**Product:** a walking exoskeleton with powered hips and knees, carried on a wheeled support frame, for gait training.

**Who and why**
- Rehabilitation clinics, for patients relearning to walk after stroke or spinal injury.
- Today two therapists hold the patient and move the legs by hand. One helper should be enough.

**Wearer**
- 1.55 to 1.85 m tall, up to 100 kg; hip to knee and knee to ankle each 380 to 455 mm; hips 320 to 400 mm wide.
- Starts seated on a stool, hip joints 600 mm above the floor.

**Walking**
- 1 km/h on level indoor floors.
- Hip 90° forward and 15° back; knee 105°.
- The pelvis must move naturally: 30 mm to each side, 20 mm up and down.
- Relieve the legs of at least 250 N.
- A foot that catches must not meet a rigid joint. The therapist needs to see the effort at each joint.

**Safety**
- If the legs or the power fail, the frame holds the wearer's full weight.
- Wearer and helper can each stop the machine; one electrical fault must not defeat the stop.
- 500 N down on each hand grip; 1,000 N on the feet.

**Size, mass, power**
- Passes a doorway 1,000 mm wide and 2,000 mm high with the wearer in it.
- No more than 70 kg, so that one helper can manoeuvre it.
- 48 V battery, 1.5 hours at 200 W.

**Business**
- 60 a year.
- Works cost €20,000 each; tooling for the whole product under €12,000.
- Processes and suppliers are open.

---

**What has to be carried, and from where**

Three load cases rule the structure: a 1,000 N wearer hanging when his legs give way, 500 N on each grip, and 1,000 N on one foot. The doorway rules the layout. An overhead hoist has to clear a head at 1.85 m and still leave room for its lifting gear, so it does not fit under 2,000 mm. I put a portal behind the wearer instead and carry him at the pelvis. The price is overhang: the hip axis lies 680 mm ahead of the columns.

The base is a U, open in front. Its rails stand 808 mm apart inside. At rail height the outermost part of a leg is the ankle block, 304 mm from the middle. Add 10 mm of width setting and 40 mm of sway, and 50 mm remains to the rail.

With long legs the heels swing back towards the portal, so the pelvis is screwed on in the foremost of three rows of holes, for everyone. That is 60 mm further forward than the model shows it, and makes the overhang 680 mm. Wearer and legs, 1,200 N, with the carriage give about 860 N·m. On two 60 x 40 x 1.8 columns that is roughly 100 MPa, under a third of what S355 stands. With 500 N on both grips, drawn out, it is about 1,260 N·m and 140 MPa, still under half. A sleeve stiffens the foot of each column.

**Lifting and letting the pelvis move**

The carriage runs on two 25 mm rods. Its bearing blocks are 100 mm apart, so 1,200 N hanging 626 mm ahead of the actuator loads each of the four with 3.8 kN, against 7.3 kN rated. 500 N on both grips, drawn out, makes that about 6 kN. The track actuator lifts the wearer and about 47 kg of machine, 1.5 kN of its 2.5 kN. I choose a self-locking screw, because it holds with the power off.

A pelvis fixed to the carriage would be simpler, but it would force a stiff gait. So two blocks slide sideways by 40 mm each way, and the pelvis beam floats by 25 mm up and down on four sprung rods. At mid-travel the springs give 4 x 5.7 N/mm x 26 mm = 590 N. Pelvis and legs take about 290 N of that, which leaves 300 N for the wearer. The 600 N·m of a hanging wearer and the legs loads each float bushing with 600 / 0.065 / 4 = 2.3 kN, against 4.4 kN.

**One drive, used four times**

For the hip I take a forward-held leg at 24°. The wearer's leg is 16 kg at 0.41 m and the machine's about 10 kg at 0.39 m, which needs 42 N·m. For the knee I take one-legged stance at 16° of bend: (1,000 - 300) N x 0.455 m x sin 8° = 44 N·m. Without the springs' relief it would be 63 N·m, which only the short peak covers. The two needs are so close that one drive serves both, and the cost aim settles it: the same chassis, bearing, reducer and motor, 240 a year of each.

A ball screw and crank would be efficient, but would fill the thigh, where I need a sliding strut for leg length. A 100:1 strain wave reducer on the joint's axis leaves that room. The motor's 0.74 N·m gives 74 N·m before losses, and I count on 48 N·m, with 98 N·m for short peaks. At 3,500 rpm the joint turns at 210°/s. The quickest move in a 400 mm step of 1.25 s is the knee folding by 32° in 0.25 s, or 128°/s.

For a joint that gives, I put four die springs between the reducer's output and the link above the joint. At a radius of 33 mm they yield 10° at about 90 N·m. An encoder on each side of them shows the effort, so no torque sensor is needed. A crossed roller bearing carries the leg, and a hardened pin in a groove is the hard stop. There is no joint brake. Unpowered, the joints can be moved by hand, and the wearer sits into a webbing loop round each thigh.

The ankle has no motor. Two springs of 72 N/mm, 15 mm from the pin, centre it with 0.57 N·m a degree, and two drives are saved. The foot hangs 103 mm inside the strut, so 1,000 N bends the 48 x 12 stirrup to 89 MPa, easy for 7075.

**Fitting the wearer**

Each strut is a 30 x 4 aluminium tube. A 6 mm index pin carries the load in steps of 10 mm, and a clamp takes out the play. One thumb wheel on a right- and left-hand spindle sets both hips together, after which the arms are bolted. With a grip drawn out, 500 N acts 0.74 m ahead of its clamp and bends the 28 x 2 tube to 373 MPa. S355 would yield, so the handlebars are 42CrMo4, hardened and tempered after bending.

**Making sixty a year**

The tooling limit rules out die castings. Base and portal are sawn tube and laser-cut plate, welded and powder coated. Chassis, arms and link plates are milled from plate, so their pockets have cutter-sized corners. Hubs are turned with their critical seats in one chucking, and motor housings with those of stator and bearing.

I spend moulds only where four alike are needed on each machine. One soft mould makes left and right drive covers, and the ports are milled in afterwards; another makes the trims. Both need draft and an even 2 mm wall. End caps are sintered nylon, and pads are die-cut foam. Actuator, reducers, motors, bearings, castors, battery and buckles are bought.

**Cables and stopping**

One hybrid cable runs to each hip, in a loop that allows the hip's whole range, and another goes on to the knee. All are plugged at both ends. Each stop button has two channels: one opens the contactor, the other removes the gate supply in the driver of every hip and knee and in the lift's bridge. The logic stays on, so the encoders keep their count.

**Building and servicing**

The portal is bolted to the base and the lift goes on as a unit. In the sway stage the tie bar is screwed on last, once the beam has set the spacing of the blocks. Drives are built on the bench, and each leg hangs on four M6 screws. The battery sits behind its own door. The screws of a drive's cover lie under its trim, which prises off.

**Check against the brief**

- Leg lengths: met, 370 to 490 mm and 375 to 505 mm. Hip width: met, 310 to 410 mm between pads.
- Seated start: met, the hip axis goes down to 547 mm.
- Joint range: met as travel, hip 100° and 20°, knee 120°. The drives are sized for walking, not for holding a thigh level.
- Speed: met on paper, 1.15 km/h with that step.
- Pelvis movement: met, 40 and 25 mm. Relief: missed in the upper half of that travel. It is about 300 N in the middle, but the springs lose 23 N for each millimetre that the pelvis rises, so nothing is left 13 mm higher. The float needs springs of nearly constant force, at least 290 + 300 = 590 N together at every height, because the knee's 44 N·m counts on 300 N of relief; their room has to be worked out.
- Yielding joints: met up to 90 N·m at hips and knees, where the spring stages reach their stops at 10°, and by the sprung ankles. The drives' short peak of 98 N·m goes past that, so the drivers must be limited to less than 90 N·m. Visible effort: provided for at hips and knees, calibration to be tested; missed at the ankles, which have no encoder. Each needs one: its angle, times 0.57 N·m a degree, is the effort, up to the stop at 20° and 11 N·m. The pin stands still in the ankle block, so where an encoder can read the stirrup has to be worked out. Whether walking brings the ankle onto that stop is to be tested.
- Holding the full weight: met by calculation, with the columns at 100 of 355 MPa, the lift's blocks at 3.8 of 7.3 kN, the float bushings at 2.3 of 4.4 kN and the actuator at 1.5 of 2.5 kN; a drop into the loops is to be tested.
- Stop after one fault: provided for at hips, knees and lift, to be tested. With the contactor alone, one welded contact would leave the lift running, so the second channel also removes the gate supply of the lift's bridge. The helper's button is on the portal, the wearer's at his right hip. After a stroke that arm may be lame: the left side bar has the same holes, but the cable's way there has to be worked out.
- Feet: 89 MPa in the stirrup with the load level with the ankle, which it stands; a load on the toes also twists it, and is to be tested.
- Grips: to be proof-loaded. The tube holds at 373 MPa, but 500 N x 0.98 m = 490 N·m also twists the carriage plate's ears, which are 70 mm high. At the plate's 10 mm they would reach about 230 MPa in shear, and 7075 yields at some 290 MPa. That is too close for a grip that saves a fall, so the plate is milled from 15 mm and keeps that thickness at the ears, which brings them to about 110 MPa.
- Doorway: met, 904 mm wide with the castors trailing and 1,441 mm high with lift and pelvis fully up. The tallest wearer stands 20 mm up on his soles, so his head is at 1,870 mm plus his shoes. A castor swung sideways reaches 532 mm from the middle, and a pair 1,064 mm, so the frame must go through straight. Backing up in the doorway can swing them out; castors with a direction lock have to be found for that.
- Mass: missed. I budgeted 68 kg, but my tally of the pieces is about 78 kg, to be weighed. I see no cheap way to shed 8 kg: would the buyer take 78 kg, and the little that the bellows, the new float springs and the ankle encoders will add?
- Running time: met on a fresh battery, 48 V x 8 Ah / 200 W = 1.9 hours.
- One helper: provided for by the powered legs and the lift, to be tried with patients.
- Works cost and tooling: not costed, so neither limit is shown. The shared drive, unpowered ankles, sawn tube and few moulds serve them, but quotes for bought parts, milling and moulds must be added up before release.

Weak spots, all of them still open:
- The drivers' transistors may run too hot under their covers. This must be measured before release; if they do, they need a heat path to the chassis.
- The die springs have no room in their pockets, so they are bought matched in length, and some may still need fitting by hand. The length tolerance that suits every pocket has to be settled with the supplier.
- The sway and float stage is open and its gaps close, so the helper's hands belong on the push handles. A stiffened bellows round the whole stage must keep fingers out; the handle posts stand only 5 mm from the sway rods' outer supports, so a way past them must be found first. The model that follows has no bellows, no new float springs and no ankle encoders yet; all three hold up its release.
- With the pelvis set by leg length, the heels would clear the portal by an estimated 13 mm at the worst setting. It therefore stays 60 mm forward for everyone: the brief's legs, which would use 30 mm at most, clear it by 43 mm or more. Legs drawn out past the brief's may still come as near as 13 mm. The reach to the grips has to be tried, and the other holes stay until then.

design.py (build123d, millimetres) builds the pieces and their assembly, and ends with product, the parts list, where each made piece names the folder of its shop programs. Its other words: bodies: what moves as one, the first standing still; joins: how the copies of a body hold; joints: a tree, each at 0 in the pose drawn; stops: copies that meet at the end of a range; couples: gears, screws, belts and cables; rolls: how it runs on the floor; springs: their two ends; cables: drawn only; order: each copy with the way it comes from, and how far; show: about six seconds of the product at work; along: threaded on before the wire is fixed; slings: cloth or cord fast to two bodies; carries: the load of its use; yearly: how many are made in a year; spec: the ratings, loads, sizes and flows of such a product; drives: what moves each axis; tools: tool points with their payload. Part 1 of 5:

FILE: design.py
"""Walking-aid exoskeleton with series-elastic hips and knees, hung from the lift of a wheeled frame."""

import functools
import math

from build123d import *


# The wearer faces -y, his left is +x, and the hip axis lies in y = 0.
YEARLY = 60

# ---- Base
TRACK = 424  # each rail from the middle
RAIL_W, RAIL_H, TUBE_R = 40, 60, 4
TUBE_WALL = 1.5
RAIL_Z, RAIL_FRONT, RAIL_REAR = 175, -300, 772
CASTOR_YS = (-272, 745)
CASTOR_TRAIL, WHEEL_D, WHEEL_W, RIM_D, REAR_SWIVEL = 36, 100, 32, 76, 62
BOSS_D, BOSS_L, BOSS_TIP, BOSS_FLANGE, BOSS_LIP, STEM, STEM_THREAD, STEM_HOLE = 20, 30, 14, 32, 4, 12, 25, 54  # castor stem M12
CAP_NOSE, CAP_RAKE, CAP_PLUG, COLUMN_PLUG, CAP_WALL, CAP_PLAY = 20, 14, 14, 8, 2.5, 0.4
BEAM_W = 60
PORTAL_Y, COLUMN_X = 620, 238
FOOT_L, FOOT_W, FOOT_T, PAD_T = 120, 80, 8, 12
FOOT_BOLTS = [(x, y) for x in (-49, 49) for y in (-26, 26)]
RAIL_TOP = RAIL_Z + RAIL_H / 2
COLUMN_Z = RAIL_TOP + PAD_T + FOOT_T

# ---- Portal
COLUMN_W, COLUMN_D, COLUMN_TOP = 60, 40, 1300
COLUMN_WALL, LOWER_WALL = 1.8, 1.2  # the columns are 3.6 times under their yield with the wearer hanging at full reach, and 2.6 times with 500 N on each grip
SLEEVE_WALL, SLEEVE_L, SLEEVE_PLAY = 1.5, 172, 1
SLEEVE = (COLUMN_W + 2 * (SLEEVE_PLAY + SLEEVE_WALL), COLUMN_D + 2 * (SLEEVE_PLAY + SLEEVE_WALL), SLEEVE_WALL, TUBE_R + SLEEVE_WALL)
BOLT_CAP_D, BOLT_CAP_H = 20, 18
RIVET_NUT_D, RIVET_NUT_L, END_PLUG_L, END_PLUG_HEAD = 7, 11, 10, 1.5
MEMBER_H, MEMBER_ZS = 50, (445, 1271)
MEMBER_L = 2 * COLUMN_X - COLUMN_W
PORTAL_FACE = PORTAL_Y - COLUMN_D / 2
LUG_T, LUG_GAP, LUG_R, LUG_RISE, LUG_LAP = 4, 20, 18, 49, 30
ACTUATOR_Y, CLEVIS_PIN = 566, 10
CLEVIS_GRIP, CLEVIS_THREAD = 30, (8, 13)  # shoulder screws: the nut seats on the shoulder and cannot pinch the lugs
TANG_W, LUG_SLOT = 19, 6  # the actuator hangs in the upper slots; the lower ones take up the error of the weldment
ROD_X, ROD_D = 210, 25
ROD_WALL = 3  # all guide shafts are hollow
ROD_PAD_W, ROD_PAD_H, ROD_PAD_T, ROD_PAD_PITCH = 76, 46, 8, 34
SK25 = dict(d=25, h=35, w=70, t=24, base=12, tower=38, top=60, pitch=56)
SK20 = dict(d=20, h=31, w=60, t=20, base=10, tower=30, top=51, pitch=42)
SC25_W, SC25_L, SC25_H, SC25_TOP = 76, 67, 26, 51
SC25_BOLTS = [(x, z) for x in (-27, 27) for z in (-25, 25)]
ROD_Y = PORTAL_FACE - ROD_PAD_T - SK25["h"]
ROD_L = MEMBER_ZS[1] - MEMBER_ZS[0] + SK25["t"]
BUFFER_L = 22
LIFT_RANGE = (-390, 135)  # from a seated wearer's hips to the tallest wearer's; the end switch leaves 27 for a finger under the rods' supports
PUSH_Z, PUSH_REAR, PUSH_WALL = 1113, 775, 1.2  # the helper's two handles

# ---- Control box
BOX_W, BOX_H, BOX_T, BOX_R, BOX_LIP = 280, 190, 1.5, 2, 20
BOX_D = 150
BOX_Y, BOX_TOP = PORTAL_FACE, MEMBER_ZS[0] - MEMBER_H / 2  # its own origin: middle of the top front edge, flush with the portal and out of the heels' way
BOX_HANGERS = [(x, PORTAL_Y - BOX_Y + 5) for x in (-112, -50, 50, 112)]
COVER_SCREWS = [(x, z) for x in (-127, 127) for z in (-12, 12 - BOX_H)]
DOOR_W, DOOR_H, DOOR_LAP, DOOR_Z = 264, 128, 16, -104
DOOR_SCREWS = [(x, DOOR_Z + z) for x in (-124, 124) for z in (-32, 32)]
VENT_L, VENT_W, VENT_SLANT, VENT_PITCH, VENT_COUNT, VENT_YS, VENT_Z = 30, 3, 20, 7, 13, (40, 100), -119
BATTERY, BATTERY_AT = (200, 76, 80), (0, 50)
BATTERY_SCREWS = [(x, BATTERY_AT[1] + 20) for x in (-80, 80)]  # behind the cross beam
MAIN_BOARD, MAIN_BOARD_AT, MAIN_POST = (150, 110), (-20, -100), 8.5
MAIN_BOARD_HOLES = [(x, y) for x in (-70, 70) for y in (-50, 50)]
MAIN_SOCKETS = {"right leg": (23, 47), "left leg": (49, 47), "lift": (-6, 47), "lift height": (-22, 47), "helper": (-43, 47), "wearer": (-52, 30), "coil": (-66, -6), "resistor": (-66, -24),
                "motor supply": (36, 20), "logic supply": (68, -6), "charge": (68, -20), "radio": (-42, -42)}
BOX_SOCKETS = {name: (x, -20) for name, x in (("wearer", -96), ("helper", -66), ("lift", -36), ("right leg", 0), ("left leg", 30))}
AERIAL_AT, SWITCH_AT, CHARGE_AT, FUSES_AT = (-118, -165), (112, -22), (112, -112), {"Logic fuse holder": (112, -55), "Fuse holder": (80, -85)}
CONTACTOR_AT, CONTACTOR_PITCH = (95, -155), 54
RESISTOR_AT, RESISTOR_LUGS = (-115, -110), [(k * 19.8 / 2, k * 18.3 / 2) for k in (-1, 1)]  # 25 W case
FUSE_L = 44
SOCKET_NECK, SOCKET_TAIL, SOCKET_FLANGE, SOCKET_NOSE, SOCKET_PITCH, CABLE_PLUG_D, CABLE_PLUG_L = 11, 14, 2.5, 8.5, 1.5, 15, 36  # round connectors M12
STATION_X, STATION_PITCH = -130, 96  # stop button, and keys for the lift and for walking

# ---- Carriage and handlebars
CARRIAGE_T, CARRIAGE_Z, CARRIAGE_H, CARRIAGE_WEB_H = 10, 1010, 174, 90
CARRIAGE_XS = (165, 277, 338)  # where the web, the cheek and the ear end
CARRIAGE_TAB = 32  # the width of the tab for each inner support of a sway rod
CARRIAGE_EAR_X, CARRIAGE_EAR_T = 252, 15  # outside the bearing blocks the plate is thicker toward the rear: 500 N on a drawn-out grip twists its ears to 110 MPa
CARRIAGE_BACK = ROD_Y - SC25_H
CARRIAGE_FACE = CARRIAGE_BACK - CARRIAGE_T
BLOCK_ZS = (960, 1060)
SLIDER_Z, SLIDER_W, SLIDER_L, TRUNNION_D = CARRIAGE_Z - 7, 50, 66, 12
FORK_T, FORK_H, FORK_PLAY, FORK_NOSE = 10, 60, 2, 14  # the carriage rests on the slider's trunnions, free sideways, lengthwise and in pitch
FORK_X, FORK_BOLT_ZS = SLIDER_W / 2 + FORK_PLAY + FORK_T / 2, (-20, 20)
HANDLE_X, HANDLE_Z, HANDLE_D, HANDLE_WALL = 350, 1090, 28, 2
HANDLE_REAR, HANDLE_RUN, HANDLE_R, HANDLE_RISE, HANDLE_GRIP = 440, 753, 56, 60, 160
HANDLE_HOLES, PLUNGER_Y, PLUNGER_PIN = (0, 30, 60), 363, 6
HANDLE_PLUNGER = dict(thread=12, neck=7.5, d=18, length=28, tip=13, knob=31, pull=6)
STRUT_PLUNGER = dict(thread=10, neck=9, d=15, length=16, tip=15, knob=21, pull=5)
FOAM_D, REST_L, REST_FROM, GRIP_L, GRIP_FROM = 37, 335, 377, 146, 8
PLUG_L, PLUG_SHANK = 12, 18
SOCKET, SOCKET_REAR, SOCKET_L, NOSE_D, NOSE_L, SOCKET_BORE, CLAMP_LIP = 45, 445, 145, 35, 14, 28.25, 6
POST_H, POST_HEAD, POST_FOOT_XS, POST_SHOE = 70, 54, (280, 336), 22
POST_TOP = HANDLE_Z - SOCKET / 2
SOCKET_BOLTS = [(x, SOCKET_REAR - y) for x in (-16, 16) for y in (9, 42)]
POST_BOLTS = [(x, POST_TOP - POST_H / 2 + z) for x in (291, 325) for z in (-22, 22)]
POST_COVER, POST_POCKET = (44, 68, 2), (16, 58, 48)
POST_COVER_SCREWS = [(x, z) for x in (-17, 17) for z in (-28, 28)]

# ---- Sway and float stage
SWAY_Y, SWAY_ZS, SWAY_END, SWAY_TRAVEL = CARRIAGE_FACE - SK20["h"], (957, 1060), 275, 40
LM20 = (20, 32, 45)  # ball bushing to ISO 10285: bore, outside, length
BOND = 0.04  # round a bushing, for retaining compound
BLOCK_X, BLOCK_W, BLOCK_BOSS, BLOCK_WEB, LEDGE_T, LEDGE_REACH, LEDGE_CORNER, BLOCK_FILLET = 164, 80, 42, 10, 14, 19, 12, 6
BORE_L, BORE_NOSE = 2 * LM20[2], 40  # two bushings in each bore: 1.8 kN on each with the wearer hanging at full reach, 3.2 kN in a drop
INNER_SUPPORT_X = BLOCK_X - BORE_L / 2 - SWAY_TRAVEL - BUFFER_L - SK20["t"] / 2
FLOAT_Y, FLOAT_PITCH, FLOAT_TRAVEL = SWAY_Y - 51, 42, 25
PELVIS_Z, PELVIS_H, PELVIS_D, PELVIS_L = 1025, 70, 44, 414
PELVIS_END_X, PELVIS_END_H, PELVIS_WALL = 121, 114, 9  # taller ends set two bushings apart on each rod
PELVIS_FACE, PELVIS_FOOT = FLOAT_Y - PELVIS_D / 2, PELVIS_Z - PELVIS_END_H / 2
LEDGE_ZS = (901, PELVIS_FOOT + PELVIS_END_H + FLOAT_TRAVEL)  # the faces that look at the beam
WEB_Y = SWAY_Y - 22
FLOAT_SEAT = 12
SPRING_SEAT, SEAT_RELIEF = (37, 21, 3), 1  # a washer at each end of a float spring; the upper one is let into the beam, clear of the bushing
FLOAT_ROD_L = LEDGE_ZS[1] + LEDGE_T - LEDGE_ZS[0] + FLOAT_SEAT
# At mid-travel four springs carry the pelvis, the legs and 300 N of the wearer; 870 N of him bring the beam onto its buffers.
# Every step works them, so they are shot-peened
FLOAT_SPRING = dict(wire=3, outer=28.5, active_coils=8.5, free_length=90, fitted_length=PELVIS_FOOT - LEDGE_ZS[0] - SPRING_SEAT[2])
STEP_Y, STEP_T, FLOAT_BUFFER = FLOAT_Y + 15, 9, (70, 7, 6)
TIE_Z, TIE_H, TIE_T, TIE_PITCH, TIE_ACCESS = 1008, 20, 4, (-20, 20), 12  # screwed on last, through the carriage, when the beam has set the blocks' spacing
CLIP_XS, CLIP_W, CLIP_T, CLIP_REACH = {"left leg": 60, "right leg": -60, "wearer": -30}, 10, 1.2, 10  # cable clips under the beam
FEED_CABLE, KNEE_CABLE, STATION_CABLE, COLUMN_CLIP_ZS = 8, 7, 5, (660, 910, 1160)
BAR_CLIP_Y = 140  # from this clip each leg's cable hangs in a loop that lasts for the hip's whole range

# ---- Pelvis
WIDTH_RANGE = (-40, 10)
ARM_H, ARM_FLANGE, ARM_FROM, ARM_XS, ARM_FRONT = 60, 22, 90, (204, 239), 225
ARM_BOLT_X, ARM_BOLT_PITCH, ARM_BOLT_SEAT, TONGUE_W, TONGUE_H = 112, 38, 26, 12, 3
SPINDLE_D, SPINDLE_LEAD, SPINDLE_Y, SPINDLE_NUT, THUMB_D, THUMB_WINDOW = 8, 1.5, PELVIS_FACE - ARM_FLANGE / 2, (14, 14), 56, 15.8  # one thumb wheel sets both arms
SPINDLE_END, NUT_SEAT = ARM_FROM + WIDTH_RANGE[1] + SPINDLE_NUT[1], SPINDLE_NUT[0] + BOND
BAR_H, BAR_REAR, BAR_BOLT_YS, BAR_WEB, BAR_LAND = 45, 379, (250, 310), 9, 14
# Side bars and back post have holes for three reaches. Every wearer gets the foremost, which keeps his heels off the portal; the model shows the rearmost
HIP_REACH = (0, 30, 60)
NECK_W, LAP_T = 50, 12
LAP_BOLTS = [(u, v) for u in (-15, 15) for v in (-13, 13)]
STOP_STATION_Y = 120
LOOP_R, LOOP_Y, BELT_W, BELT_T, FOAM_T, SHELL_T = 121, 4, 50, 3, 10, 4  # inside of the trunk pads
WAIST_Z, BACK_FLAT, CHEST_Z, CHEST_FLAT, TRUNK_PAD_H, TRUNK_PAD_WRAP = PELVIS_Z, 105, 1215, 45, 100, 150
WAIST_PAD_DROP, CHEST_PAD_RISE, WAIST_BUCKLE_X = 13, 16, 40
BUCKLE_SPAN, BUCKLE_T, BUCKLE_CHEEK = 44, 10, 4  # between its two bars
EYE_R, EYE_ANGLE, LAP_GAP = 3, 18, 0.4  # where webbing turns back round a bar
SEWN_LAP, BELT_TAIL = 1.5 * BELT_W, 170  # one end of each belt is sewn back with a box stitch, the other drawn through to set the girth
BELT_SCREW_ZS, BELT_PLATE, PAD_RELIEF = (-13, 13), (50, 24, 4), 14  # a plate clamps each belt; the cuffs' pads have holes over the screws' heads
# The wearer sits in a loop round the top of each thigh when his legs give way
SEAT_Z, SEAT_DROP, SEAT_R, SEAT_FLAT, SEAT_INNER, SEAT_WRAP, SEAT_TAIL, SEAT_EYE = 931, 90, 88, 20, 12, 140, 120, 4
WING_T, WING_BEND, WING_BAR, WING_CHEEK, WING_SLOT = 4, 5, 9, 5, 5  # the anchor behind and the buckle in front that each loop hangs from
WING_SCREWS = [(14, z) for z in (-9, 9)]
WING_END = 0.5  # the halves of the waist belt meet at the back
BACK_Y = LOOP_Y + LOOP_R + FOAM_T + BELT_T  # front of the back shell
BACK_ZS, BACK_SCREW_ZS, BACK_WRAP = (965, 1275), (1025, 1080, 1140), 12
BACK_WINDOW, BACK_WINDOW_AT = (72, 120), (62, 1120)
BACK_POST_T, BACK_POST_H, BACK_POST_W, BACK_POST_TOP = 12, 50, 26, 1245
BACK_POST_END = SPINDLE_Y - THUMB_D / 2 - 3
THUMB_PLAY = 0.8  # the post spaces the cleats, and the wheel turns freely between them on the thinnest plate as rolled
THUMB_T = BACK_POST_T - THUMB_PLAY
CLEAT_L, CLEAT_FOOT, CLEAT_T, CLEAT_H, CLEAT_BOLT_YS = 160, 40, 6, 42, (332, 362)  # an angle on each side of the post
CLEAT_SCREWS = [(26, z) for z in (-13, 13)]
IMU_AT, IMU_PITCH = (220, PELVIS_Z + 18), 36

# ---- Legs
HIP_Z, THIGH, SHANK = 937, 400, 415
THIGH_RANGE, SHANK_RANGE = (-30, 90), (-40, 90)
HIP_RANGE, KNEE_RANGE, ANKLE_SWING, WIND_UP = (-20, 100), (0, 120), 20, 10  # at toe-off (hip -14, knee 40) the heel stays ahead of the box and the portal: by 52 as the model shows it, and by 13 or more at any length with the pelvis foremost
KNEE_Z, ANKLE_Z = HIP_Z - THIGH, HIP_Z - THIGH - SHANK
DRIVE_X = 238  # inner face of the housings

# ---- Drive. Its own frame: Z outward along the joint's axis from the housing's inner face, the link hangs along -Y.
BARREL_R, BARREL_EDGE, HOUSING_H, HOUSING_L = 59, 4, 96, 255
SKIN, DRAFT = 2, 1.5
BODY_ROWS = [(18, 53), (76, 40), (HOUSING_L, 34)]  # along the link, half its width: a hollow blend, then a straight flank
STEP_YS, STEP_R, STEP_Z, BODY_LOW, BODY_EDGE, END_EDGE = (177, 203), 50, 87, 81, 9, 3
VENT_SLOT, VENT_SLOT_AT = (19, 7), (-240, 43)
TRIM_D, TRIM_T, STRIP_WS, STRIP_T, STRIP_END, STRIP_EDGE = 104, 4, (52, 32), 9, 251, 3
TRIM_PEGS, PEG_D, GROMMET_D, READER_ROOM, PRY_NOTCH = [(0, -85), (0, -150)], 5, 8, 44, (10, 2)
CAP_SCREWS, WELLS, WELL_D = [(x, 15) for x in (-27, 27)], [(x, -213) for x in (-10, 10)], 7  # the cover's screws
INNER_START, INNER_PLAY, TONGUE_TOP, SPINE_L = 44, 0.4, 34, 241
PORT_YS, PORT_Z, PORT_HOLE = (-108, -140), 16, 17  # the sockets for the cable in and the cable out are screwed into the chassis, and stand through the cover
PORT_X, PORT_PAD_YS, PORT_PAD_TOP = 34, (-82, -150), 27
ANCHOR_Y, ANCHOR_ZS, LADDER_T, LADDER_W = -88, (16, 33), 3, 18
ANCHOR_W, SPACER_D, SPACER_L, SPACER_HOLE = 12, 8, 6, 8.5  # the shin strap is screwed through the cover into a lug of the chassis
PLATE_D, PLATE_ZS = 110, (-30, -6)
KNEE_POCKET = 40
FLANGE_D, FLANGE_ZS, LINK_BOLT_R = 104, (-12, -5), 48
STAR_D, STAR_ZS, STAR_ROOM, STAR_BOSS, BUSH_D, BUSH_L = 86, (-20, -14), 88, 45, 50, 20
SPRING_D, SPRING_L, SPRING_R, SPRING_Z, WINDOW_W = 16, 24.95, 33, -17, 19  # the windows hold the 25 springs without play, and the stage winds up from 0.8 N m
DOWEL_D, DOWEL_R, DOWEL_ANGLES, STOP_D, STOP_R, STOP_L, STOP_HEAD = 6, 33.5, (45, 135), 6, 44, 8, (8, 2)
PRESS, PIN_PRESS = 0.01, 0.03  # interference of bearing seats and of pins
LEAD_Z, LEAD_SLOT, WINDING_D = 83.5, 8, 62  # the motor's leads leave its upper winding through a slot that is open to the rim
RING_D, RING_BORE, RING_ZS, RING_SHOULDERS = 86, 70, (2, 10), (76, 80)  # crossed roller bearing RA7008
SHOULDER_DEPTH, NIP, HUB_NIP = 24, 0.3, 0.15  # retainer and clamp ring stand off their seats by these nips, so that they bear on the rings
RETAINER_D, RETAINER_BORE, RETAINER_T, RETAINER_BOLT_R, GROOVE_DEPTH, RIM_TOP = 112, 78, 6.5, 51, 2.7, 12
CLAMP_RING_T, CLAMP_BOLT_R, SCALE_T = 3, 31, 4
OUTPUT_Z, OUTPUT_BOLT_R, OUTPUT_PILOT = 22, 16, 24  # strain wave reducer, size 20
REDUCER_NOSE, REDUCER_D, REDUCER_ZS, REDUCER_PILOT, REDUCER_BOLT_R, INPUT_D, INPUT_FLAT = 72, 93, (44, 54), 67, 41, 10, 4
CASE_D, CASE_WAIST, CASE_FLANGE, CASE_TOP, CAP_TOP = 94, 75, 4, 88, 93
STATOR_D, STATOR_BORE, STATOR_ZS, ROTOR_D, ROTOR_BORE, ROTOR_ZS = 69, 43, (65.5, 85.5), 42, 30, (69, 82)
B6901, B6801 = (12, 24, 6), (12, 21, 5)
WAVE_WASHER = (20.8, 17, 0.6)  # outside, bore, fitted height: the 6801 slides in the cap, and the washer on its outer ring preloads both bearings
BEARING_ZS, SHAFT_ZS, SHAFT_SHOULDER = (58.5, 86), (42, 92), 14.5
MAGNET_D, MAGNET_L, READER_PITCH = 6, 3, 30
SPINE_W, SPINE_FLOOR, SPINE_TOP, SPINE_RAIL, HEAD_SEAT, HEAD_SCREW_YS = 52, 8, 24, 7, 12, (-55, -63)
CREST_TOP, CREST_END, CREST_FILLET, BAY_X = 39, -168, 8, 21  # the rails are this deep up to the guide, so the sockets' holes lie on their neutral axis
CUFF_SCREW_XS, CUFF_SCREW_YS, CUFF_SEAT = (-10, 10), (-115, -165, -215), (36, 16)  # the shells lie on pads of the chassis, through windows in the inner cover
STRUT_D, STRUT_WALL, STRUT_Z, STRUT_TOP, STRUT_PLAY, KEYWAY = 30, 4, 43, -98, 0.1, (6.1, 2.5)
INDEX_Y, INDEX_PITCH, INDEX_BOSS, INDEX_PORT = -208, 10, 18, 15.5  # a plunger in a row of holes carries the length, and the clamp takes up the play
GUIDE_TOP, GUIDE_BASE, GUIDE_BODY, GUIDE_CROWN, GUIDE_KEY, CLAMP_END = -177, 12, 38, 64, (28, 3), -267
GUIDE_BOLTS = [(x, y) for x in (-20, 20) for y in (-186, -231)]
SWELL_X = 31  # the rails are wider round the guide's first bolts, which hand the leg's whole moment over
KEY_Y, SLIT_W, SLIT_L, EAR_W, EAR_TOP, LEVER_AT = -196, 3, 44, 19, 72, (-261, 65.5)
BOARD_W, BOARD_L, BOARD_Y, BOARD_POST, BOARD_T = 54, 112, -118, 25, 1.6
BOARD_HOLES = [(x, y) for x in (-22.5, 22.5) for y in (-46, 46)]
BOARD_SOCKETS = {"motor": (1.5, 50), "rotor angle": (-23, -10), "joint angle": (23, -10), "foot": (-23, -24), "bus in": (0, 11), "bus out": (0, -49)}

# ---- Knee bracket, ankle and foot
STRUT_FOOT_YS, COLLAR_D, COLLAR_TOP, STRUT_FLOOR, STRUT_BOLT_Y, KNEE_NECK, NECK_BOLT_X = (63, 83), 44, 102, 67, 76, 66, 11
ANKLE_W, ANKLE_D, ANKLE_ZS, ANKLE_COLLAR, ANKLE_FLOOR, ANKLE_BOLT_Z = 46, 52, (-22, 63), 106, 46, 55  # from the ankle's axis
ANKLE_PIN, PIN_L, ANKLE_BUSH, BUSH_FLANGE, FORK_W = 11.97, 45, (14, 11), (20, 1), 26  # the pin is ground to 12 f7, the bushes' seat bored to 14 H7
BUSH_BORE = 12.02  # as fitted, 11.99 to 12.06
ANKLE_SPRING_D, ANKLE_SPRING_L, ANKLE_SPRING_Y = 16, 32, 15  # two die springs, 38 long when free, give 0.57 N m a degree
STIRRUP_L, STIRRUP_DROP, STIRRUP_W, STIRRUP_RISE = 150, 82, 48, 10
STIRRUP_T, STIRRUP_ARM, STIRRUP_HEEL, STIRRUP_R = 12, 9, 34, 10  # the upright, the arm under the foot, the reach of its thicker root, and the fillet between them
STIRRUP_HEAD = FORK_W - 2 * BUSH_FLANGE[1]
FORK_ROOF = STIRRUP_RISE * math.cos(math.radians(ANKLE_SWING)) + ANKLE_SPRING_Y * math.sin(math.radians(ANKLE_SWING))  # each bevel of the head lands flat on it
STRUT_X = DRIVE_X + STRUT_Z
TREAD_X, TREAD_W, TREAD_YS, TREAD_T, SOLE_T, INSOLE_T = 178, 112, (-204, 76), 4, 10, 6
TREAD_Z = ANKLE_Z - STIRRUP_DROP  # underside of the foot plate
TREAD_SCREWS = [(x, y) for x in (-37, 37) for y in (-15, 15)]
RIM_YS, RIM_H, RIM_R, RIM_CORNER, RIM_RELIEF = (-144, 16), 29, 5, 6, 4  # a rim along each side stiffens the plate, and takes the straps
TAB_YS, TAB_SCREW_Z = (-132, -68, 4), 21
SENSOR_YS, SENSOR_TAIL_Y, SENSOR_HOLE_Z, FILM_T = (-141, 40), -29, 17, 0.5
ANKLE_BAND_Y, HEEL_LAP, SOLE_CELL = -58, 12, 22
ARCH_W, STRAP_FOOT, HEEL_H, ANKLE_BAND = 50, 10, 116, 40
ARCHES = {"toe": (70, 32, 0), "instep": (100, 46, 15)}  # round a shoe: height, radius, forward lean
CUFF_T, CUFF_LIP, CUFF_WRAP, CUFF_END, STRAP_EASE = 3, 18, 112, 16, 40  # wall, angles of both arms, their straight ends, the strap's bend off them
# r: inside of the shell; front: where it wraps the leg; ends: the arms that the strap is screwed to, 1 ahead and -1 behind
# taper: the height of the wrap at so many degrees round it; the thigh's leaves the calf its room with the shortest thigh and the knee fully bent
THIGH_CUFF = dict(r=100, flat=18, y=-190, h=192, pad_h=104, strap_y=-190, front=False, ends=(1, -1), taper=((0, 176), (25, 134), (50, 98), (80, 72), (CUFF_WRAP, 64)))
CALF_CUFF = dict(r=86, flat=18, y=-165, h=176, pad_h=194, strap_y=ANCHOR_Y, front=True, ends=(-1,), taper=((0, 186), (25, 168), (50, 142), (80, 112), (CUFF_WRAP, 96)))
CALF_PAD_H = 40  # behind the calf only the strap is padded

# ---- Standard sizes
PITCH = {3: 0.5, 4: 0.7, 5: 0.8, 6: 1, 8: 1.25, 10: 1.5, 12: 1.75}
CLEAR = {3: 3.4, 4: 4.5, 5: 5.5, 6: 6.6, 8: 9, 10: 11}
CORE = {3: 2.5, 4: 3.3, 5: 4.2, 6: 5, 8: 6.8, 10: 8.5, 12: 10.2}
CAP_HEAD = {3: (5.5, 2.5), 4: (7, 3), 5: (8.5, 4), 6: (10, 5), 8: (13, 6), 10: (16, 8)}  # head, key
BUTTON_HEAD = {3: (5.7, 2), 4: (7.6, 2.5), 5: (9.5, 3), 6: (10.5, 4), 8: (14, 5)}
CLINCH = {3: (4.2, 6.3, 1.5), 4: (5.4, 7.9, 2)}  # self-clinching nuts: hole, body, height
WASHER = {4: (9, 4.3, 0.8), 5: (10, 5.3, 1), 8: (16, 8.4, 1.6), 10: (20, 10.5, 2)}
LEAD_IN = 0.5

X, Y, Z = Vector(1, 0, 0), Vector(0, 1, 0), Vector(0, 0, 1)
UP = (Align.CENTER, Align.CENTER, Align.MIN)
SIDES = {"left": 1, "right": -1}


# ================================================================ Features

def polar(r, angle):
    return r * math.cos(math.radians(angle)), r * math.sin(math.radians(angle))


def ring_of(r, count, start=0):
    return [polar(r, start + 360 * k / count) for k in range(count)]


def mirrored(half):
    """The corners of an outline that is symmetric about u = 0."""
    return half + [(-u, *rest) for u, *rest in reversed(half)]


def level(points, z):
    return [(x, y, z) for x, y in points]


def along(point, way):
    """A place at the point whose +Z runs that way."""
    return Plane(point, z_dir=way).location


def rod(d, length, way, points, mode=Mode.ADD):
    with Locations(*[along(p, way) for p in points]):
        Cylinder(d / 2, length, align=UP, mode=mode)


def block(xs, ys, zs, mode=Mode.ADD):
    with Locations([tuple((a + b) / 2 for a, b in (xs, ys, zs))]):
        Box(*(abs(b - a) for a, b in (xs, ys, zs)), mode=mode)


def cone(d, inner, way, points):
    """A 90 degree mouth from d down to the hole."""
    with Locations(*[along(p, way) for p in points]):
        Cone(d / 2, inner / 2, (d - inner) / 2, align=UP, mode=Mode.SUBTRACT)


def hole(d, depth, way, points, lead=0):
    rod(d, depth, way, points, Mode.SUBTRACT)
    if lead:
        cone(d + 2 * lead, d, way, points)


def tapped(d, depth, way, points, blind=True):
    hole(d, depth, way, points)
    if blind:
        hole(CORE[d], depth + 2 * PITCH[d], way, points)


def reamed(d, depth, way, points):
    hole(d, depth, way, points)
    hole(round(d - 0.2, 1), depth + 1, way, points)


def counterbored(d, depth, sink, way, points):
    hole(CLEAR[d], depth, way, points)
    hole(CAP_HEAD[d][0] + 0.5, sink, way, points)


def countersunk(d, depth, way, points):
    hole(CLEAR[d], depth, way, points)
    cone(2.24 * d, CLEAR[d], way, points)


def outline(corners, plane=Plane.XY):
    """A face from corners (u, v) or (u, v, radius)."""
    with BuildSketch(plane) as sketch:
        Polygon(*[c[:2] for c in corners], align=None)
        for u, v, r in (c for c in corners if len(c) > 2 and c[2]):
            fillet(sketch.vertices().sort_by_distance((u, v, 0))[0], r)
    return sketch.sketch


def turned(corners):
    """Revolves corners (diameter, z) about Z."""
    revolve(outline([(d / 2, z) for d, z in corners], Plane.XZ), Axis.Z)


def arc_slot(r, middle, swing, width, z):
    with BuildSketch(Plane.XY.offset(z)) as sketch:
        SlotArc(Edge.make_circle(r, start_angle=middle - swing, end_angle=middle + swing), width)
    return sketch.sketch


def box_tube(w, h, wall, r, plane):
    with BuildSketch(plane) as sketch:
        RectangleRounded(w, h, r)
        RectangleRounded(w - 2 * wall, h - 2 * wall, r - wall, mode=Mode.SUBTRACT)
    return sketch.sketch


def make_sleeve(outer, inner, length):
    with BuildPart() as part:
        Cylinder(outer / 2, length, align=UP)
        Cylinder(inner / 2, length, align=UP, mode=Mode.SUBTRACT)
    return part.part


def band(t, width, flat, ahead, behind, corner=0):
    """A bent strip. Its middle lies on z = 0, flat to either side of x = 0; each (inside radius, angle, straight) curls it further up, or with a negative angle down."""
    with BuildPart() as part:
        with BuildSketch(Plane.XZ):
            with BuildLine():
                tips = []
                for way, bends in ((1, ahead), (-1, behind)):
                    ends = []
                    for depth in (0, t):
                        run, heading = Line((0, depth), (way * flat, depth)), 0
                        for r, angle, straight in bends:
                            heading += angle
                            arc = JernArc(run @ 1, run % 1, r + (t - depth if angle > 0 else depth), way * angle)
                            run = PolarLine(arc @ 1, straight, heading if way > 0 else 180 - heading)
                        ends.append(run @ 1)
                    tips.append(Line(*ends) @ 0.5)
            make_face()
        extrude(amount=width / 2, both=True)
        if corner:
            corners = [(tip.X, y, tip.Y) for tip in tips for y in (-width / 2, width / 2)]
            fillet([min(part.edges(), key=lambda e: (e.center() - Vector(c)).length) for c in corners], corner)
    return part.part


def round_bend(sizes, way, angle, beyond=0):
    """A place on a strip's outer face, with +Z toward the inside: so far round its first bend, and so far straight on."""
    r = sizes["ahead"][0][0] + sizes["t"]
    return Pos(way * sizes["flat"], 0, r) * Rot(0, -way * angle, 0) * Pos(way * beyond, 0, -r)


def contoured(sizes, stations):
    """A strip whose edges are cut, square to its face, through stations (place, middle, width)."""
    strip = band(**sizes)
    with BuildPart() as part:
        for place, middle, width in stations:
            with BuildSketch(Plane(place * Plane.YZ.location)):
                with Locations((middle, 0)):
                    Rectangle(width, 8 * sizes["t"])
        loft()
        add(strip, mode=Mode.INTERSECT)
    return part.part


EYE_SINE, EYE_COSINE = math.sin(math.radians(EYE_ANGLE)), math.cos(math.radians(EYE_ANGLE))
EYE_SLOPE = (EYE_R * (1 + EYE_COSINE) - (EYE_R + BELT_T) * (1 - EYE_COSINE) - LAP_GAP) / EYE_SINE
EYE_L = EYE_SLOPE * EYE_COSINE + (2 * EYE_R + BELT_T) * EYE_SINE


def turned_back(r, angle, straight, lap, bar=0):
    """The bends of a belt's end: a curve, a straight to the bar, an eye round that, longer for a flat bar, and a lap that lies back on the belt's outside."""
    back, rest = r + BELT_T + LAP_GAP, straight - EYE_L - bar
    eye = [(EYE_R, -180, bar), (EYE_R, -EYE_ANGLE, EYE_SLOPE)] if bar else [(EYE_R, -180 - EYE_ANGLE, EYE_SLOPE)]
    return [(r, angle, straight), *eye, (EYE_R, EYE_ANGLE, rest), (back, -round(math.degrees((lap - rest) / back)), BELT_T + 1)]


# ================================================================ Base and portal

def make_base_rail():
    with BuildPart() as part:
        extrude(box_tube(RAIL_W, RAIL_H, TUBE_WALL, TUBE_R, Plane.XZ.offset(-RAIL_REAR)), RAIL_REAR - RAIL_FRONT)
        hole(BOSS_D + 0.25, TUBE_WALL, Z, [(0, y, -RAIL_H / 2) for y in CASTOR_YS])
        hole(BOSS_TIP + 0.25, TUBE_WALL, -Z, [(0, y, RAIL_H / 2) for y in CASTOR_YS])  # plug-welded and ground flush
    return part.part


def make_cross_beam():
    with BuildPart() as part:
        extrude(box_tube(BEAM_W, RAIL_H, TUBE_WALL, TUBE_R, Plane.YZ), TRACK - RAIL_W / 2, both=True)
        hole(4, TUBE_WALL, Z, [(0, 0, -RAIL_H / 2)])  # vent for welding
    return part.part


BOSS_SECTION = [(0, -BOSS_LIP), (BOSS_FLANGE, -BOSS_LIP), (BOSS_FLANGE, 0), (BOSS_D, 0), (BOSS_D, BOSS_L - 3), (BOSS_TIP, BOSS_L), (BOSS_TIP, RAIL_H - LEAD_IN), (BOSS_TIP - 1, RAIL_H), (0, RAIL_H)]


def make_castor_boss():  # held in both walls of the rail
    with BuildPart() as part:
        turned(BOSS_SECTION)
        tapped(STEM, STEM_THREAD, Z, [(0, 0, -BOSS_LIP)], blind=False)
        hole(CORE[STEM], STEM_HOLE, Z, [(0, 0, -BOSS_LIP)])
    return part.part


def plug_for(w, h, wall, depth):
    """The hollow spigot of a cap, under z = 0, to be glued into a tube of w by h."""
    w, h = w - 2 * wall - CAP_PLAY, h - 2 * wall - CAP_PLAY
    with BuildPart() as part:
        with BuildSketch():
            RectangleRounded(w, h, TUBE_R)
        extrude(amount=-depth)
        chamfer(part.edges().group_by(Axis.Z)[0], 0.8)
        with BuildSketch():
            RectangleRounded(w - 2 * CAP_WALL, h - 2 * CAP_WALL, TUBE_R - 2)
        extrude(amount=-depth, mode=Mode.SUBTRACT)
    return part.part


def make_rail_cap():
    plug = plug_for(RAIL_W, RAIL_H, TUBE_WALL, CAP_PLUG)
    with BuildPart() as part:
        nose = [(-RAIL_H / 2, 0), (RAIL_H / 2, 0), (RAIL_H / 2, CAP_NOSE - CAP_RAKE + 4, 9), (-RAIL_H / 2, CAP_NOSE, 6)]
        extrude(outline(nose, Plane.YZ), RAIL_W / 2, both=True)
        fillet([e for e in part.edges() if abs(e.center().X) > RAIL_W / 2 - 0.1 and e.center().Z > 0.1], TUBE_R)
        room = [(-RAIL_H / 2 + 5, 0), (RAIL_H / 2 - 5, 0), (RAIL_H / 2 - 5, CAP_NOSE - CAP_RAKE), (-RAIL_H / 2 + 5, CAP_NOSE - 5)]
        extrude(outline(room, Plane.YZ), RAIL_W / 2 - 5, both=True, mode=Mode.SUBTRACT)
        add(plug)
    return part.part


def make_column_cap():
    plug = plug_for(COLUMN_W, COLUMN_D, COLUMN_WALL, COLUMN_PLUG)
    with BuildPart() as part:
        with BuildSketch():
            RectangleRounded(COLUMN_W, COLUMN_D, TUBE_R)
        extrude(amount=5)
        fillet(part.edges().group_by(Axis.Z)[-1], 3)
        add(plug)
    return part.part


def make_beam_pad():
    with BuildPart() as part:
        with BuildSketch():
            RectangleRounded(FOOT_L, FOOT_W, 8)
            RectangleRounded(FOOT_L - 44, FOOT_W - 24, 8, mode=Mode.SUBTRACT)
            RectangleRounded(FOOT_L - 24, 22, 6, mode=Mode.SUBTRACT)
        extrude(amount=PAD_T)
        tapped(10, PAD_T, Z, level(FOOT_BOLTS, 0), blind=False)
    return part.part


def make_column_foot():
    with BuildPart() as part:
        with BuildSketch():
            RectangleRounded(FOOT_L, FOOT_W, 8)
            RectangleRounded(COLUMN_W - 8, COLUMN_D - 8, 5, mode=Mode.SUBTRACT)  # vents the column
        extrude(amount=FOOT_T)
        hole(CLEAR[10], FOOT_T, Z, level(FOOT_BOLTS, 0))
    return part.part


def make_column():
    with BuildPart() as part:
        extrude(box_tube(COLUMN_W, COLUMN_D, COLUMN_WALL, TUBE_R, Plane.XY), COLUMN_TOP - COLUMN_Z)
        hole(RIVET_NUT_D, COLUMN_WALL, Y, [(0, -COLUMN_D / 2, z + k * ROD_PAD_PITCH / 2 - COLUMN_Z) for z in MEMBER_ZS for k in (-1, 1)])
    return part.part


def make_column_sleeve():
    with BuildPart() as part:
        extrude(box_tube(*SLEEVE, Plane.XY), SLEEVE_L)
    return part.part


def cross_member(wall, spots):
    """Both members carry the rod pads; spots are the rivet nuts in the top wall."""
    with BuildPart() as part:
        extrude(box_tube(COLUMN_D, MEMBER_H, wall, TUBE_R, Plane.YZ), MEMBER_L / 2, both=True)
        hole(RIVET_NUT_D, wall, Y, [(s * (2 * ROD_X - COLUMN_X), -COLUMN_D / 2, k * ROD_PAD_PITCH / 2) for s in (-1, 1) for k in (-1, 1)])
        hole(RIVET_NUT_D, wall, -Z, level(spots, MEMBER_H / 2))
    return part.part


def make_top_member():
    return cross_member(TUBE_WALL, [(STATION_X + k * STATION_PITCH / 2, 0) for k in (-1, 1)])


def make_lower_member():  # lies upside down: the box hangs from it
    return cross_member(LOWER_WALL, [(x, y + BOX_Y - PORTAL_Y) for x, y in BOX_HANGERS])


PUSH_RUN = PUSH_REAR - HANDLE_R - PORTAL_Y - COLUMN_D / 2


def make_push_handle():  # from its weld on the back of the left column; the right one is the left turned over
    with BuildLine() as path:
        run = Line((0, 0), (0, PUSH_RUN))
        bend = JernArc(run @ 1, run % 1, HANDLE_R, 90)
        PolarLine(bend @ 1, GRIP_L, 180)
    with BuildPart() as part:
        with BuildSketch(Plane.XZ):
            Circle(HANDLE_D / 2)
            Circle(HANDLE_D / 2 - PUSH_WALL, mode=Mode.SUBTRACT)
        sweep(path=path.line)
    return part.part


def make_lift_lug():  # X runs rearward from the pin, Y toward the member
    face, under = PORTAL_FACE - ACTUATOR_Y, LUG_RISE - MEMBER_H / 2
    with BuildPart() as part:
        extrude(outline([(-LUG_R, -LUG_R, LUG_R - 1), (LUG_R, -LUG_R, 10), (face + LUG_LAP, under - 10, 5), (face + LUG_LAP, under), (face, under), (face, under + LUG_LAP + 8), (-LUG_R, under + LUG_LAP + 8, 8)]), LUG_T, dir=Z)
        with BuildSketch():
            with Locations((0, LUG_SLOT / 2)):
                SlotOverall(LUG_SLOT + CLEVIS_PIN + 0.1, CLEVIS_PIN + 0.4, rotation=90)
        extrude(amount=LUG_T, mode=Mode.SUBTRACT)
    return part.part


ROD_PAD_SCREWS = [(x, y) for x in (ROD_X - COLUMN_X, COLUMN_X - ROD_X) for y in (-ROD_PAD_PITCH / 2, ROD_PAD_PITCH / 2)]


def make_rod_pad():
    with BuildPart() as part:
        with BuildSketch():
            RectangleRounded(ROD_PAD_W, ROD_PAD_H, 3)
            RectangleRounded(34, 20, 5, mode=Mode.SUBTRACT)  # under the support
        extrude(amount=ROD_PAD_T)
        hole(CLEAR[5], ROD_PAD_T, Z, level(ROD_PAD_SCREWS, 0))
        tapped(6, ROD_PAD_T, Z, [(k * SK25["pitch"] / 2, 0, 0) for k in (-1, 1)], blind=False)
    return part.part


def shaft(d, length):
    return make_sleeve(d, d - 2 * ROD_WALL, length)


def make_lift_rod():
    return shaft(ROD_D, ROD_L)


def make_sway_rod():  # held on both sides of each block: a wearer's whole weight at full reach bends its hardened skin to 230 MPa
    return shaft(LM20[0], 2 * SWAY_END)


def make_float_rod():
    return shaft(LM20[0], FLOAT_ROD_L)


# ================================================================ Control box

BOX_BODY_BENDS = [(BOX_R, 90, BOX_D - BOX_T - 2 * (BOX_R + BOX_T)), (BOX_R, 90, BOX_LIP - BOX_R - BOX_T)]
BOX_BODY_PLACE = Plane((0, BOX_D, -BOX_H / 2), x_dir=Z, z_dir=-Y)


def on_back(points, inside=False):
    return [(x, BOX_D - BOX_T * inside, z) for x, z in points]


MAIN_POSTS = [(MAIN_BOARD_AT[0] + x, MAIN_BOARD_AT[1] + y) for x, y in MAIN_BOARD_HOLES]
CONTACTOR_SCREWS = [(CONTACTOR_AT[0] + k * CONTACTOR_PITCH / 2, CONTACTOR_AT[1]) for k in (-1, 1)]
RESISTOR_SCREWS = [(RESISTOR_AT[0] + x, RESISTOR_AT[1] + z) for x, z in RESISTOR_LUGS]
SWITCH_CUT, PANEL_HOLE = (19.2, 13), 12.2
PANEL_HOLES = [*BOX_SOCKETS.values(), *FUSES_AT.values(), CHARGE_AT, AERIAL_AT]


def make_box_body():  # top, back and floor, with a lip on the top and on the floor for the cover
    shell = BOX_BODY_PLACE * band(BOX_T, BOX_W - 2 * (BOX_T + BOX_R), BOX_H / 2 - BOX_R - BOX_T, BOX_BODY_BENDS, BOX_BODY_BENDS)
    with BuildPart() as part:
        add(shell)
        hole(CLEAR[5], BOX_T, -Z, level(BOX_HANGERS, 0))
        hole(CLEAR[10], BOX_T, Z, level(BOX_HANGERS, -BOX_H))  # for the driver, and to let air in
        hole(CLEAR[5], BOX_T, Z, level(BATTERY_SCREWS, -BOX_H))
        hole(CLINCH[4][0], BOX_T, Y, [(x, BOX_T, z) for x, z in COVER_SCREWS])
        hole(CLINCH[3][0], BOX_T, -Y, on_back(MAIN_POSTS + RESISTOR_SCREWS))
        hole(CLEAR[4], BOX_T, -Y, on_back(CONTACTOR_SCREWS))
        hole(PANEL_HOLE, BOX_T, -Y, on_back(PANEL_HOLES))
        with Locations(on_back([SWITCH_AT])):
            Box(SWITCH_CUT[0], 2 * BOX_T, SWITCH_CUT[1], mode=Mode.SUBTRACT)
    return part.part


BOX_COVER_BENDS = [(BOX_R, 90, BOX_D - BOX_R - BOX_T)]
BOX_COVER_PLACE = Plane((0, 0, -BOX_H / 2), x_dir=X, z_dir=Y)
VENTS = [(y, VENT_Z + (k - (VENT_COUNT - 1) / 2) * VENT_PITCH) for y in VENT_YS for k in range(VENT_COUNT)]


def make_box_cover():  # front and vented sides
    shell = BOX_COVER_PLACE * band(BOX_T, BOX_H, BOX_W / 2 - BOX_R - BOX_T, BOX_COVER_BENDS, BOX_COVER_BENDS)
    with BuildPart() as part:
        add(shell)
        with BuildSketch(Plane.YZ):
            with Locations(VENTS):
                SlotOverall(VENT_L, VENT_W, rotation=VENT_SLANT)
        extrude(amount=BOX_W, both=True, mode=Mode.SUBTRACT)
        with BuildSketch(BOX_COVER_PLACE):
            with Locations(BOX_COVER_PLACE.to_local_coords(Vector(0, 0, DOOR_Z))):
                RectangleRounded(DOOR_W - 2 * DOOR_LAP, DOOR_H - 2 * DOOR_LAP, 5)
        extrude(amount=BOX_T, mode=Mode.SUBTRACT)
        hole(CLEAR[4], BOX_T, Y, [(x, 0, z) for x, z in COVER_SCREWS])
        hole(CLINCH[4][0], BOX_T, Y, [(x, 0, z) for x, z in DOOR_SCREWS])
    return part.part


def make_battery_door():
    with BuildPart() as part:
        with BuildSketch():
            RectangleRounded(DOOR_W, DOOR_H, 4)
        extrude(amount=BOX_T)
        hole(CLEAR[4], BOX_T, Z, [(x, z - DOOR_Z, 0) for x, z in DOOR_SCREWS])
    return part.part


def board(size, holes):
    with BuildPart() as part:
        with BuildSketch():
            Rectangle(*size)
        extrude(amount=BOARD_T)
        hole(3.2, BOARD_T, Z, level(holes, 0))
    return part.part


def make_main_board():
    return board(MAIN_BOARD, MAIN_BOARD_HOLES)


def make_driver_board():
    return board((BOARD_W, BOARD_L), BOARD_HOLES)


# ================================================================ Carriage, handlebars, sway and float stage

def both_sides(points):
    return [(s * x, *rest) for s in (1, -1) for x, *rest in points]


BLOCK_SCREWS = both_sides([(ROD_X + x, z0 + z) for z0 in BLOCK_ZS for x, z in SC25_BOLTS])
SUPPORT_XS = (SK20["t"] / 2 - SWAY_END, -INNER_SUPPORT_X, INNER_SUPPORT_X, SWAY_END - SK20["t"] / 2)
SUPPORT_SCREWS = [(x, z + k * SK20["pitch"] / 2) for x in SUPPORT_XS for z in SWAY_ZS for k in (-1, 1)]
FORK_BOLTS = both_sides([(FORK_X, SLIDER_Z + z) for z in FORK_BOLT_ZS])
TIE_SCREWS = both_sides([(BLOCK_X + x, TIE_Z) for x in TIE_PITCH])


def make_carriage_plate():  # Y is the height over its middle, Z looks forward
    web, cheek, ear = CARRIAGE_XS
    top, low = POST_TOP - CARRIAGE_Z, POST_TOP - POST_H - CARRIAGE_Z
    (t0, t1), edge, waist = (INNER_SUPPORT_X + k * CARRIAGE_TAB / 2 for k in (-1, 1)), -CARRIAGE_H / 2, -CARRIAGE_WEB_H / 2
    spine = [(t0, waist, 10), (t0, edge, 5), (t1, edge, 5), (t1, waist, 10), (web, waist, 10), (web, edge, 5), (cheek, edge, 5)]
    half = spine + [(cheek, low, 6), (ear, low, 5), (ear, top, 5), (cheek, top, 6)] + [(x, -y, r) for x, y, r in reversed(spine)]
    face = lambda points: [(x, z - CARRIAGE_Z, CARRIAGE_T) for x, z in points]
    with BuildPart() as part:
        extrude(outline(mirrored(half), Plane.XY.offset(CARRIAGE_T - CARRIAGE_EAR_T)), CARRIAGE_EAR_T, dir=Z)
        block((-CARRIAGE_EAR_X, CARRIAGE_EAR_X), (-CARRIAGE_H, CARRIAGE_H), (CARRIAGE_T - CARRIAGE_EAR_T, 0), Mode.SUBTRACT)
        countersunk(8, CARRIAGE_T, -Z, face(BLOCK_SCREWS))
        countersunk(6, CARRIAGE_T, -Z, face(FORK_BOLTS))
        tapped(6, CARRIAGE_EAR_T, -Z, face(SUPPORT_SCREWS), blind=False)
        hole(CLEAR[8], CARRIAGE_EAR_T, -Z, face(both_sides(POST_BOLTS)))
        hole(TIE_ACCESS, CARRIAGE_T, -Z, face(TIE_SCREWS))
        hole(36, CARRIAGE_T, -Z, face(both_sides([(ROD_X, z) for z in BLOCK_ZS])))  # each is bridged by a bushing block
    return part.part

def make_lift_fork():  # X runs rearward from the trunnion, Y is up
    root = CARRIAGE_BACK - ACTUATOR_Y
    half = [(root, FORK_H / 2), (root + 20, FORK_H / 2, 10), (FORK_NOSE, TRUNNION_D + 4, 5)]
    with BuildPart() as part:
        extrude(outline(half + [(c[0], -c[1], *c[2:]) for c in reversed(half)]), FORK_T / 2, both=True)
        with BuildSketch():
            with Locations((FORK_NOSE, 0)):
                SlotOverall(2 * (FORK_NOSE + 2 * FORK_PLAY) + TRUNNION_D, TRUNNION_D + 0.2)
        extrude(amount=FORK_T / 2, both=True, mode=Mode.SUBTRACT)
        tapped(6, 16.5, X, [(root, y, 0) for y in FORK_BOLT_ZS])
    return part.part


def make_handle_post():  # in plan, about its middle height; the right one is the left turned over
    x0, x1, (f0, f1) = HANDLE_X - SOCKET / 2, HANDLE_X + SOCKET / 2, POST_FOOT_XS
    front, shoe = SOCKET_REAR - POST_HEAD, CARRIAGE_FACE - POST_SHOE
    plan = [(x0, front, 3), (x1, front, 3), (x1, SOCKET_REAR, 10), (f1, shoe, 12), (f1, CARRIAGE_FACE), (f0, CARRIAGE_FACE), (f0, shoe, 8), (x0, SOCKET_REAR - 12, 12)]
    window = [(x0 + 2, SOCKET_REAR + 2, 7.5), (x1 - 10, SOCKET_REAR + 2, 7.5), (f1 - 8, shoe - 2, 7.5), (f0 + 12, shoe - 2, 7.5)]
    with BuildPart() as part:
        extrude(outline(plan), POST_H / 2, both=True)
        extrude(outline(window), POST_H / 2, both=True, mode=Mode.SUBTRACT)
        with BuildSketch(Plane.XZ.offset(-front)):
            with Locations((HANDLE_X, 0)):
                RectangleRounded(*POST_POCKET[:2], 7.5)
        extrude(amount=-POST_POCKET[2], mode=Mode.SUBTRACT)
        hole(25, POST_H, -Z, [(HANDLE_X, SOCKET_REAR - POST_HEAD / 2, POST_H / 2)])
        hole(14, POST_H, -Z, [((f0 + f1) / 2, CARRIAGE_FACE - POST_SHOE / 2, POST_H / 2)])
        tapped(3, 5.5, Y, [(HANDLE_X + x, front, z) for x, z in POST_COVER_SCREWS])
        hole(CLEAR[6], POST_H, -Z, [(HANDLE_X + x, y, POST_H / 2) for x, y in SOCKET_BOLTS])
        tapped(8, 17, -Y, [(x, CARRIAGE_FACE, z - POST_TOP + POST_H / 2) for x, z in POST_BOLTS])
    return part.part


def make_post_cover():
    with BuildPart() as part:
        with BuildSketch():
            RectangleRounded(*POST_COVER[:2], 4)
        extrude(amount=POST_COVER[2])
        hole(CLEAR[3], POST_COVER[2], Z, level(POST_COVER_SCREWS, 0))
    return part.part


def make_handle_socket():  # Z runs forward from its rear end, Y is up
    with BuildPart() as part:
        with BuildSketch():
            RectangleRounded(SOCKET, SOCKET, 2)
        extrude(amount=SOCKET_L)
        rod(NOSE_D, NOSE_L, Z, [(0, 0, SOCKET_L)])
        hole(SOCKET_BORE, SOCKET_L + NOSE_L, -Z, [(0, 0, SOCKET_L + NOSE_L)], LEAD_IN)
        block((-SLIT_W / 2 - 0.5, SLIT_W / 2 + 0.5), (-SOCKET, 0), (SOCKET_L, SOCKET_L + NOSE_L), Mode.SUBTRACT)
        tapped(12, SOCKET / 2, -Y, [(0, SOCKET / 2, SOCKET_REAR - PLUNGER_Y)], blind=False)
        tapped(6, 11.5, Y, [(x, -SOCKET / 2, SOCKET_REAR - y) for x, y in SOCKET_BOLTS])
    return part.part


def handle_path():
    with BuildLine(Plane.YZ) as path:
        run = Line((0, 0), (-HANDLE_RUN, 0))
        bend = JernArc(run @ 1, run % 1, HANDLE_R, -HANDLE_RISE)
        PolarLine(bend @ 1, HANDLE_GRIP, 180 - HANDLE_RISE)
    return path.line


def make_handlebar():  # from its rear end
    path = handle_path()
    with BuildPart() as part:
        with BuildSketch(Plane.XZ):
            Circle(HANDLE_D / 2)
            Circle(HANDLE_D / 2 - HANDLE_WALL, mode=Mode.SUBTRACT)
        sweep(path=path)
        hole(PLUNGER_PIN + 0.2, HANDLE_D / 2, Z, [(0, PLUNGER_Y + y - HANDLE_REAR, 0) for y in HANDLE_HOLES])
    return part.part


def make_rest_sleeve():
    return make_sleeve(FOAM_D, HANDLE_D, REST_L)


def make_grip_sleeve():
    return make_sleeve(FOAM_D, HANDLE_D, GRIP_L)


def plug_section(wall):
    fit = HANDLE_D - 2 * wall - 0.2
    return [(0, -PLUG_SHANK), (fit - 2, -PLUG_SHANK), (fit, 2 - PLUG_SHANK), (fit, 0), (HANDLE_D + 1, 0), (HANDLE_D + 1, PLUG_L - 2), (HANDLE_D - 3, PLUG_L), (0, PLUG_L)]


def grip_end(wall):
    with BuildPart() as part:
        turned(plug_section(wall))
    return part.part


def make_grip_plug():
    return grip_end(HANDLE_WALL)


def make_push_plug():
    return grip_end(PUSH_WALL)


FLOAT_XS = (-FLOAT_PITCH / 2, FLOAT_PITCH / 2)
STEP_TOP = PELVIS_FOOT - FLOAT_TRAVEL - FLOAT_BUFFER[2]


def make_sway_block():  # about its middle in x; y and z as it stands
    front, (low, high) = FLOAT_Y - LEDGE_REACH, LEDGE_ZS
    back, boss = WEB_Y + BLOCK_WEB, BLOCK_BOSS / 2
    bosses = [c for z in SWAY_ZS for c in ((back, z - boss, BLOCK_FILLET), (SWAY_Y + boss, z - boss, boss - 1), (SWAY_Y + boss, z + boss, boss - 1), (back, z + boss, BLOCK_FILLET))]
    section = [(front, low - LEDGE_T), (back, low - LEDGE_T, 10), *bosses, (back, high + LEDGE_T, 6), (front, high + LEDGE_T), (front, high), (WEB_Y, high, BLOCK_FILLET),
               (WEB_Y, STEP_TOP, BLOCK_FILLET), (STEP_Y, STEP_TOP), (STEP_Y, STEP_TOP - STEP_T), (WEB_Y, STEP_TOP - STEP_T, BLOCK_FILLET), (WEB_Y, low, BLOCK_FILLET), (front, low)]
    with BuildPart() as part:
        extrude(outline(section, Plane.YZ), BLOCK_W / 2, both=True)
        fillet([e for e in part.edges().filter_by(Axis.Z) if e.center().Y < front + 1], LEDGE_CORNER)
        bores = [(-BORE_L / 2, SWAY_Y, z) for z in SWAY_ZS]
        rod(BORE_NOSE, BORE_L, X, bores)
        hole(LM20[1] + BOND, BORE_L, X, bores, LEAD_IN)
        cone(LM20[1] + BOND + 2 * LEAD_IN, LM20[1] + BOND, -X, [(BORE_L / 2, SWAY_Y, z) for z in SWAY_ZS])
        hole(LM20[0] + 0.02, LEDGE_T, -Z, [(x, FLOAT_Y, high + LEDGE_T) for x in FLOAT_XS], LEAD_IN)
        hole(LM20[0] + 0.02, LEDGE_T, Z, [(x, FLOAT_Y, low - LEDGE_T) for x in FLOAT_XS])
        tapped(6, LEDGE_REACH, Y, [(x, front, z) for x in FLOAT_XS for z in (high + LEDGE_T / 2, low - FLOAT_SEAT / 2)], blind=False)
        tapped(6, BLOCK_WEB, -Y, [(x, back, TIE_Z) for x in TIE_PITCH], blind=False)
        hole(24, BLOCK_WEB, -Y, [(0, back, TIE_Z)])
    return part.part


def make_tie_bar():
    with BuildPart() as part:
        with BuildSketch():
            RectangleRounded(2 * (BLOCK_X + TIE_PITCH[1]) + TIE_H, TIE_H, 4)
        extrude(amount=TIE_T)
        hole(CLEAR[6], TIE_T, Z, [(x, 0, 0) for x, _ in TIE_SCREWS])
    return part.part


# ================================================================ Pelvis

FLOAT_RODS = both_sides([(BLOCK_X + x,) for x in FLOAT_XS])
ARM_BOLT_ZS = (-ARM_BOLT_PITCH / 2, ARM_BOLT_PITCH / 2)
CHEST_SCREW_ZS = [CHEST_Z + z for z in BELT_SCREW_ZS]
WAIST_SCREWS = [(x, WAIST_Z + z) for z in BELT_SCREW_ZS for x in BELT_SCREW_ZS]  # at the back
CLEAT_HOLE = 8.2
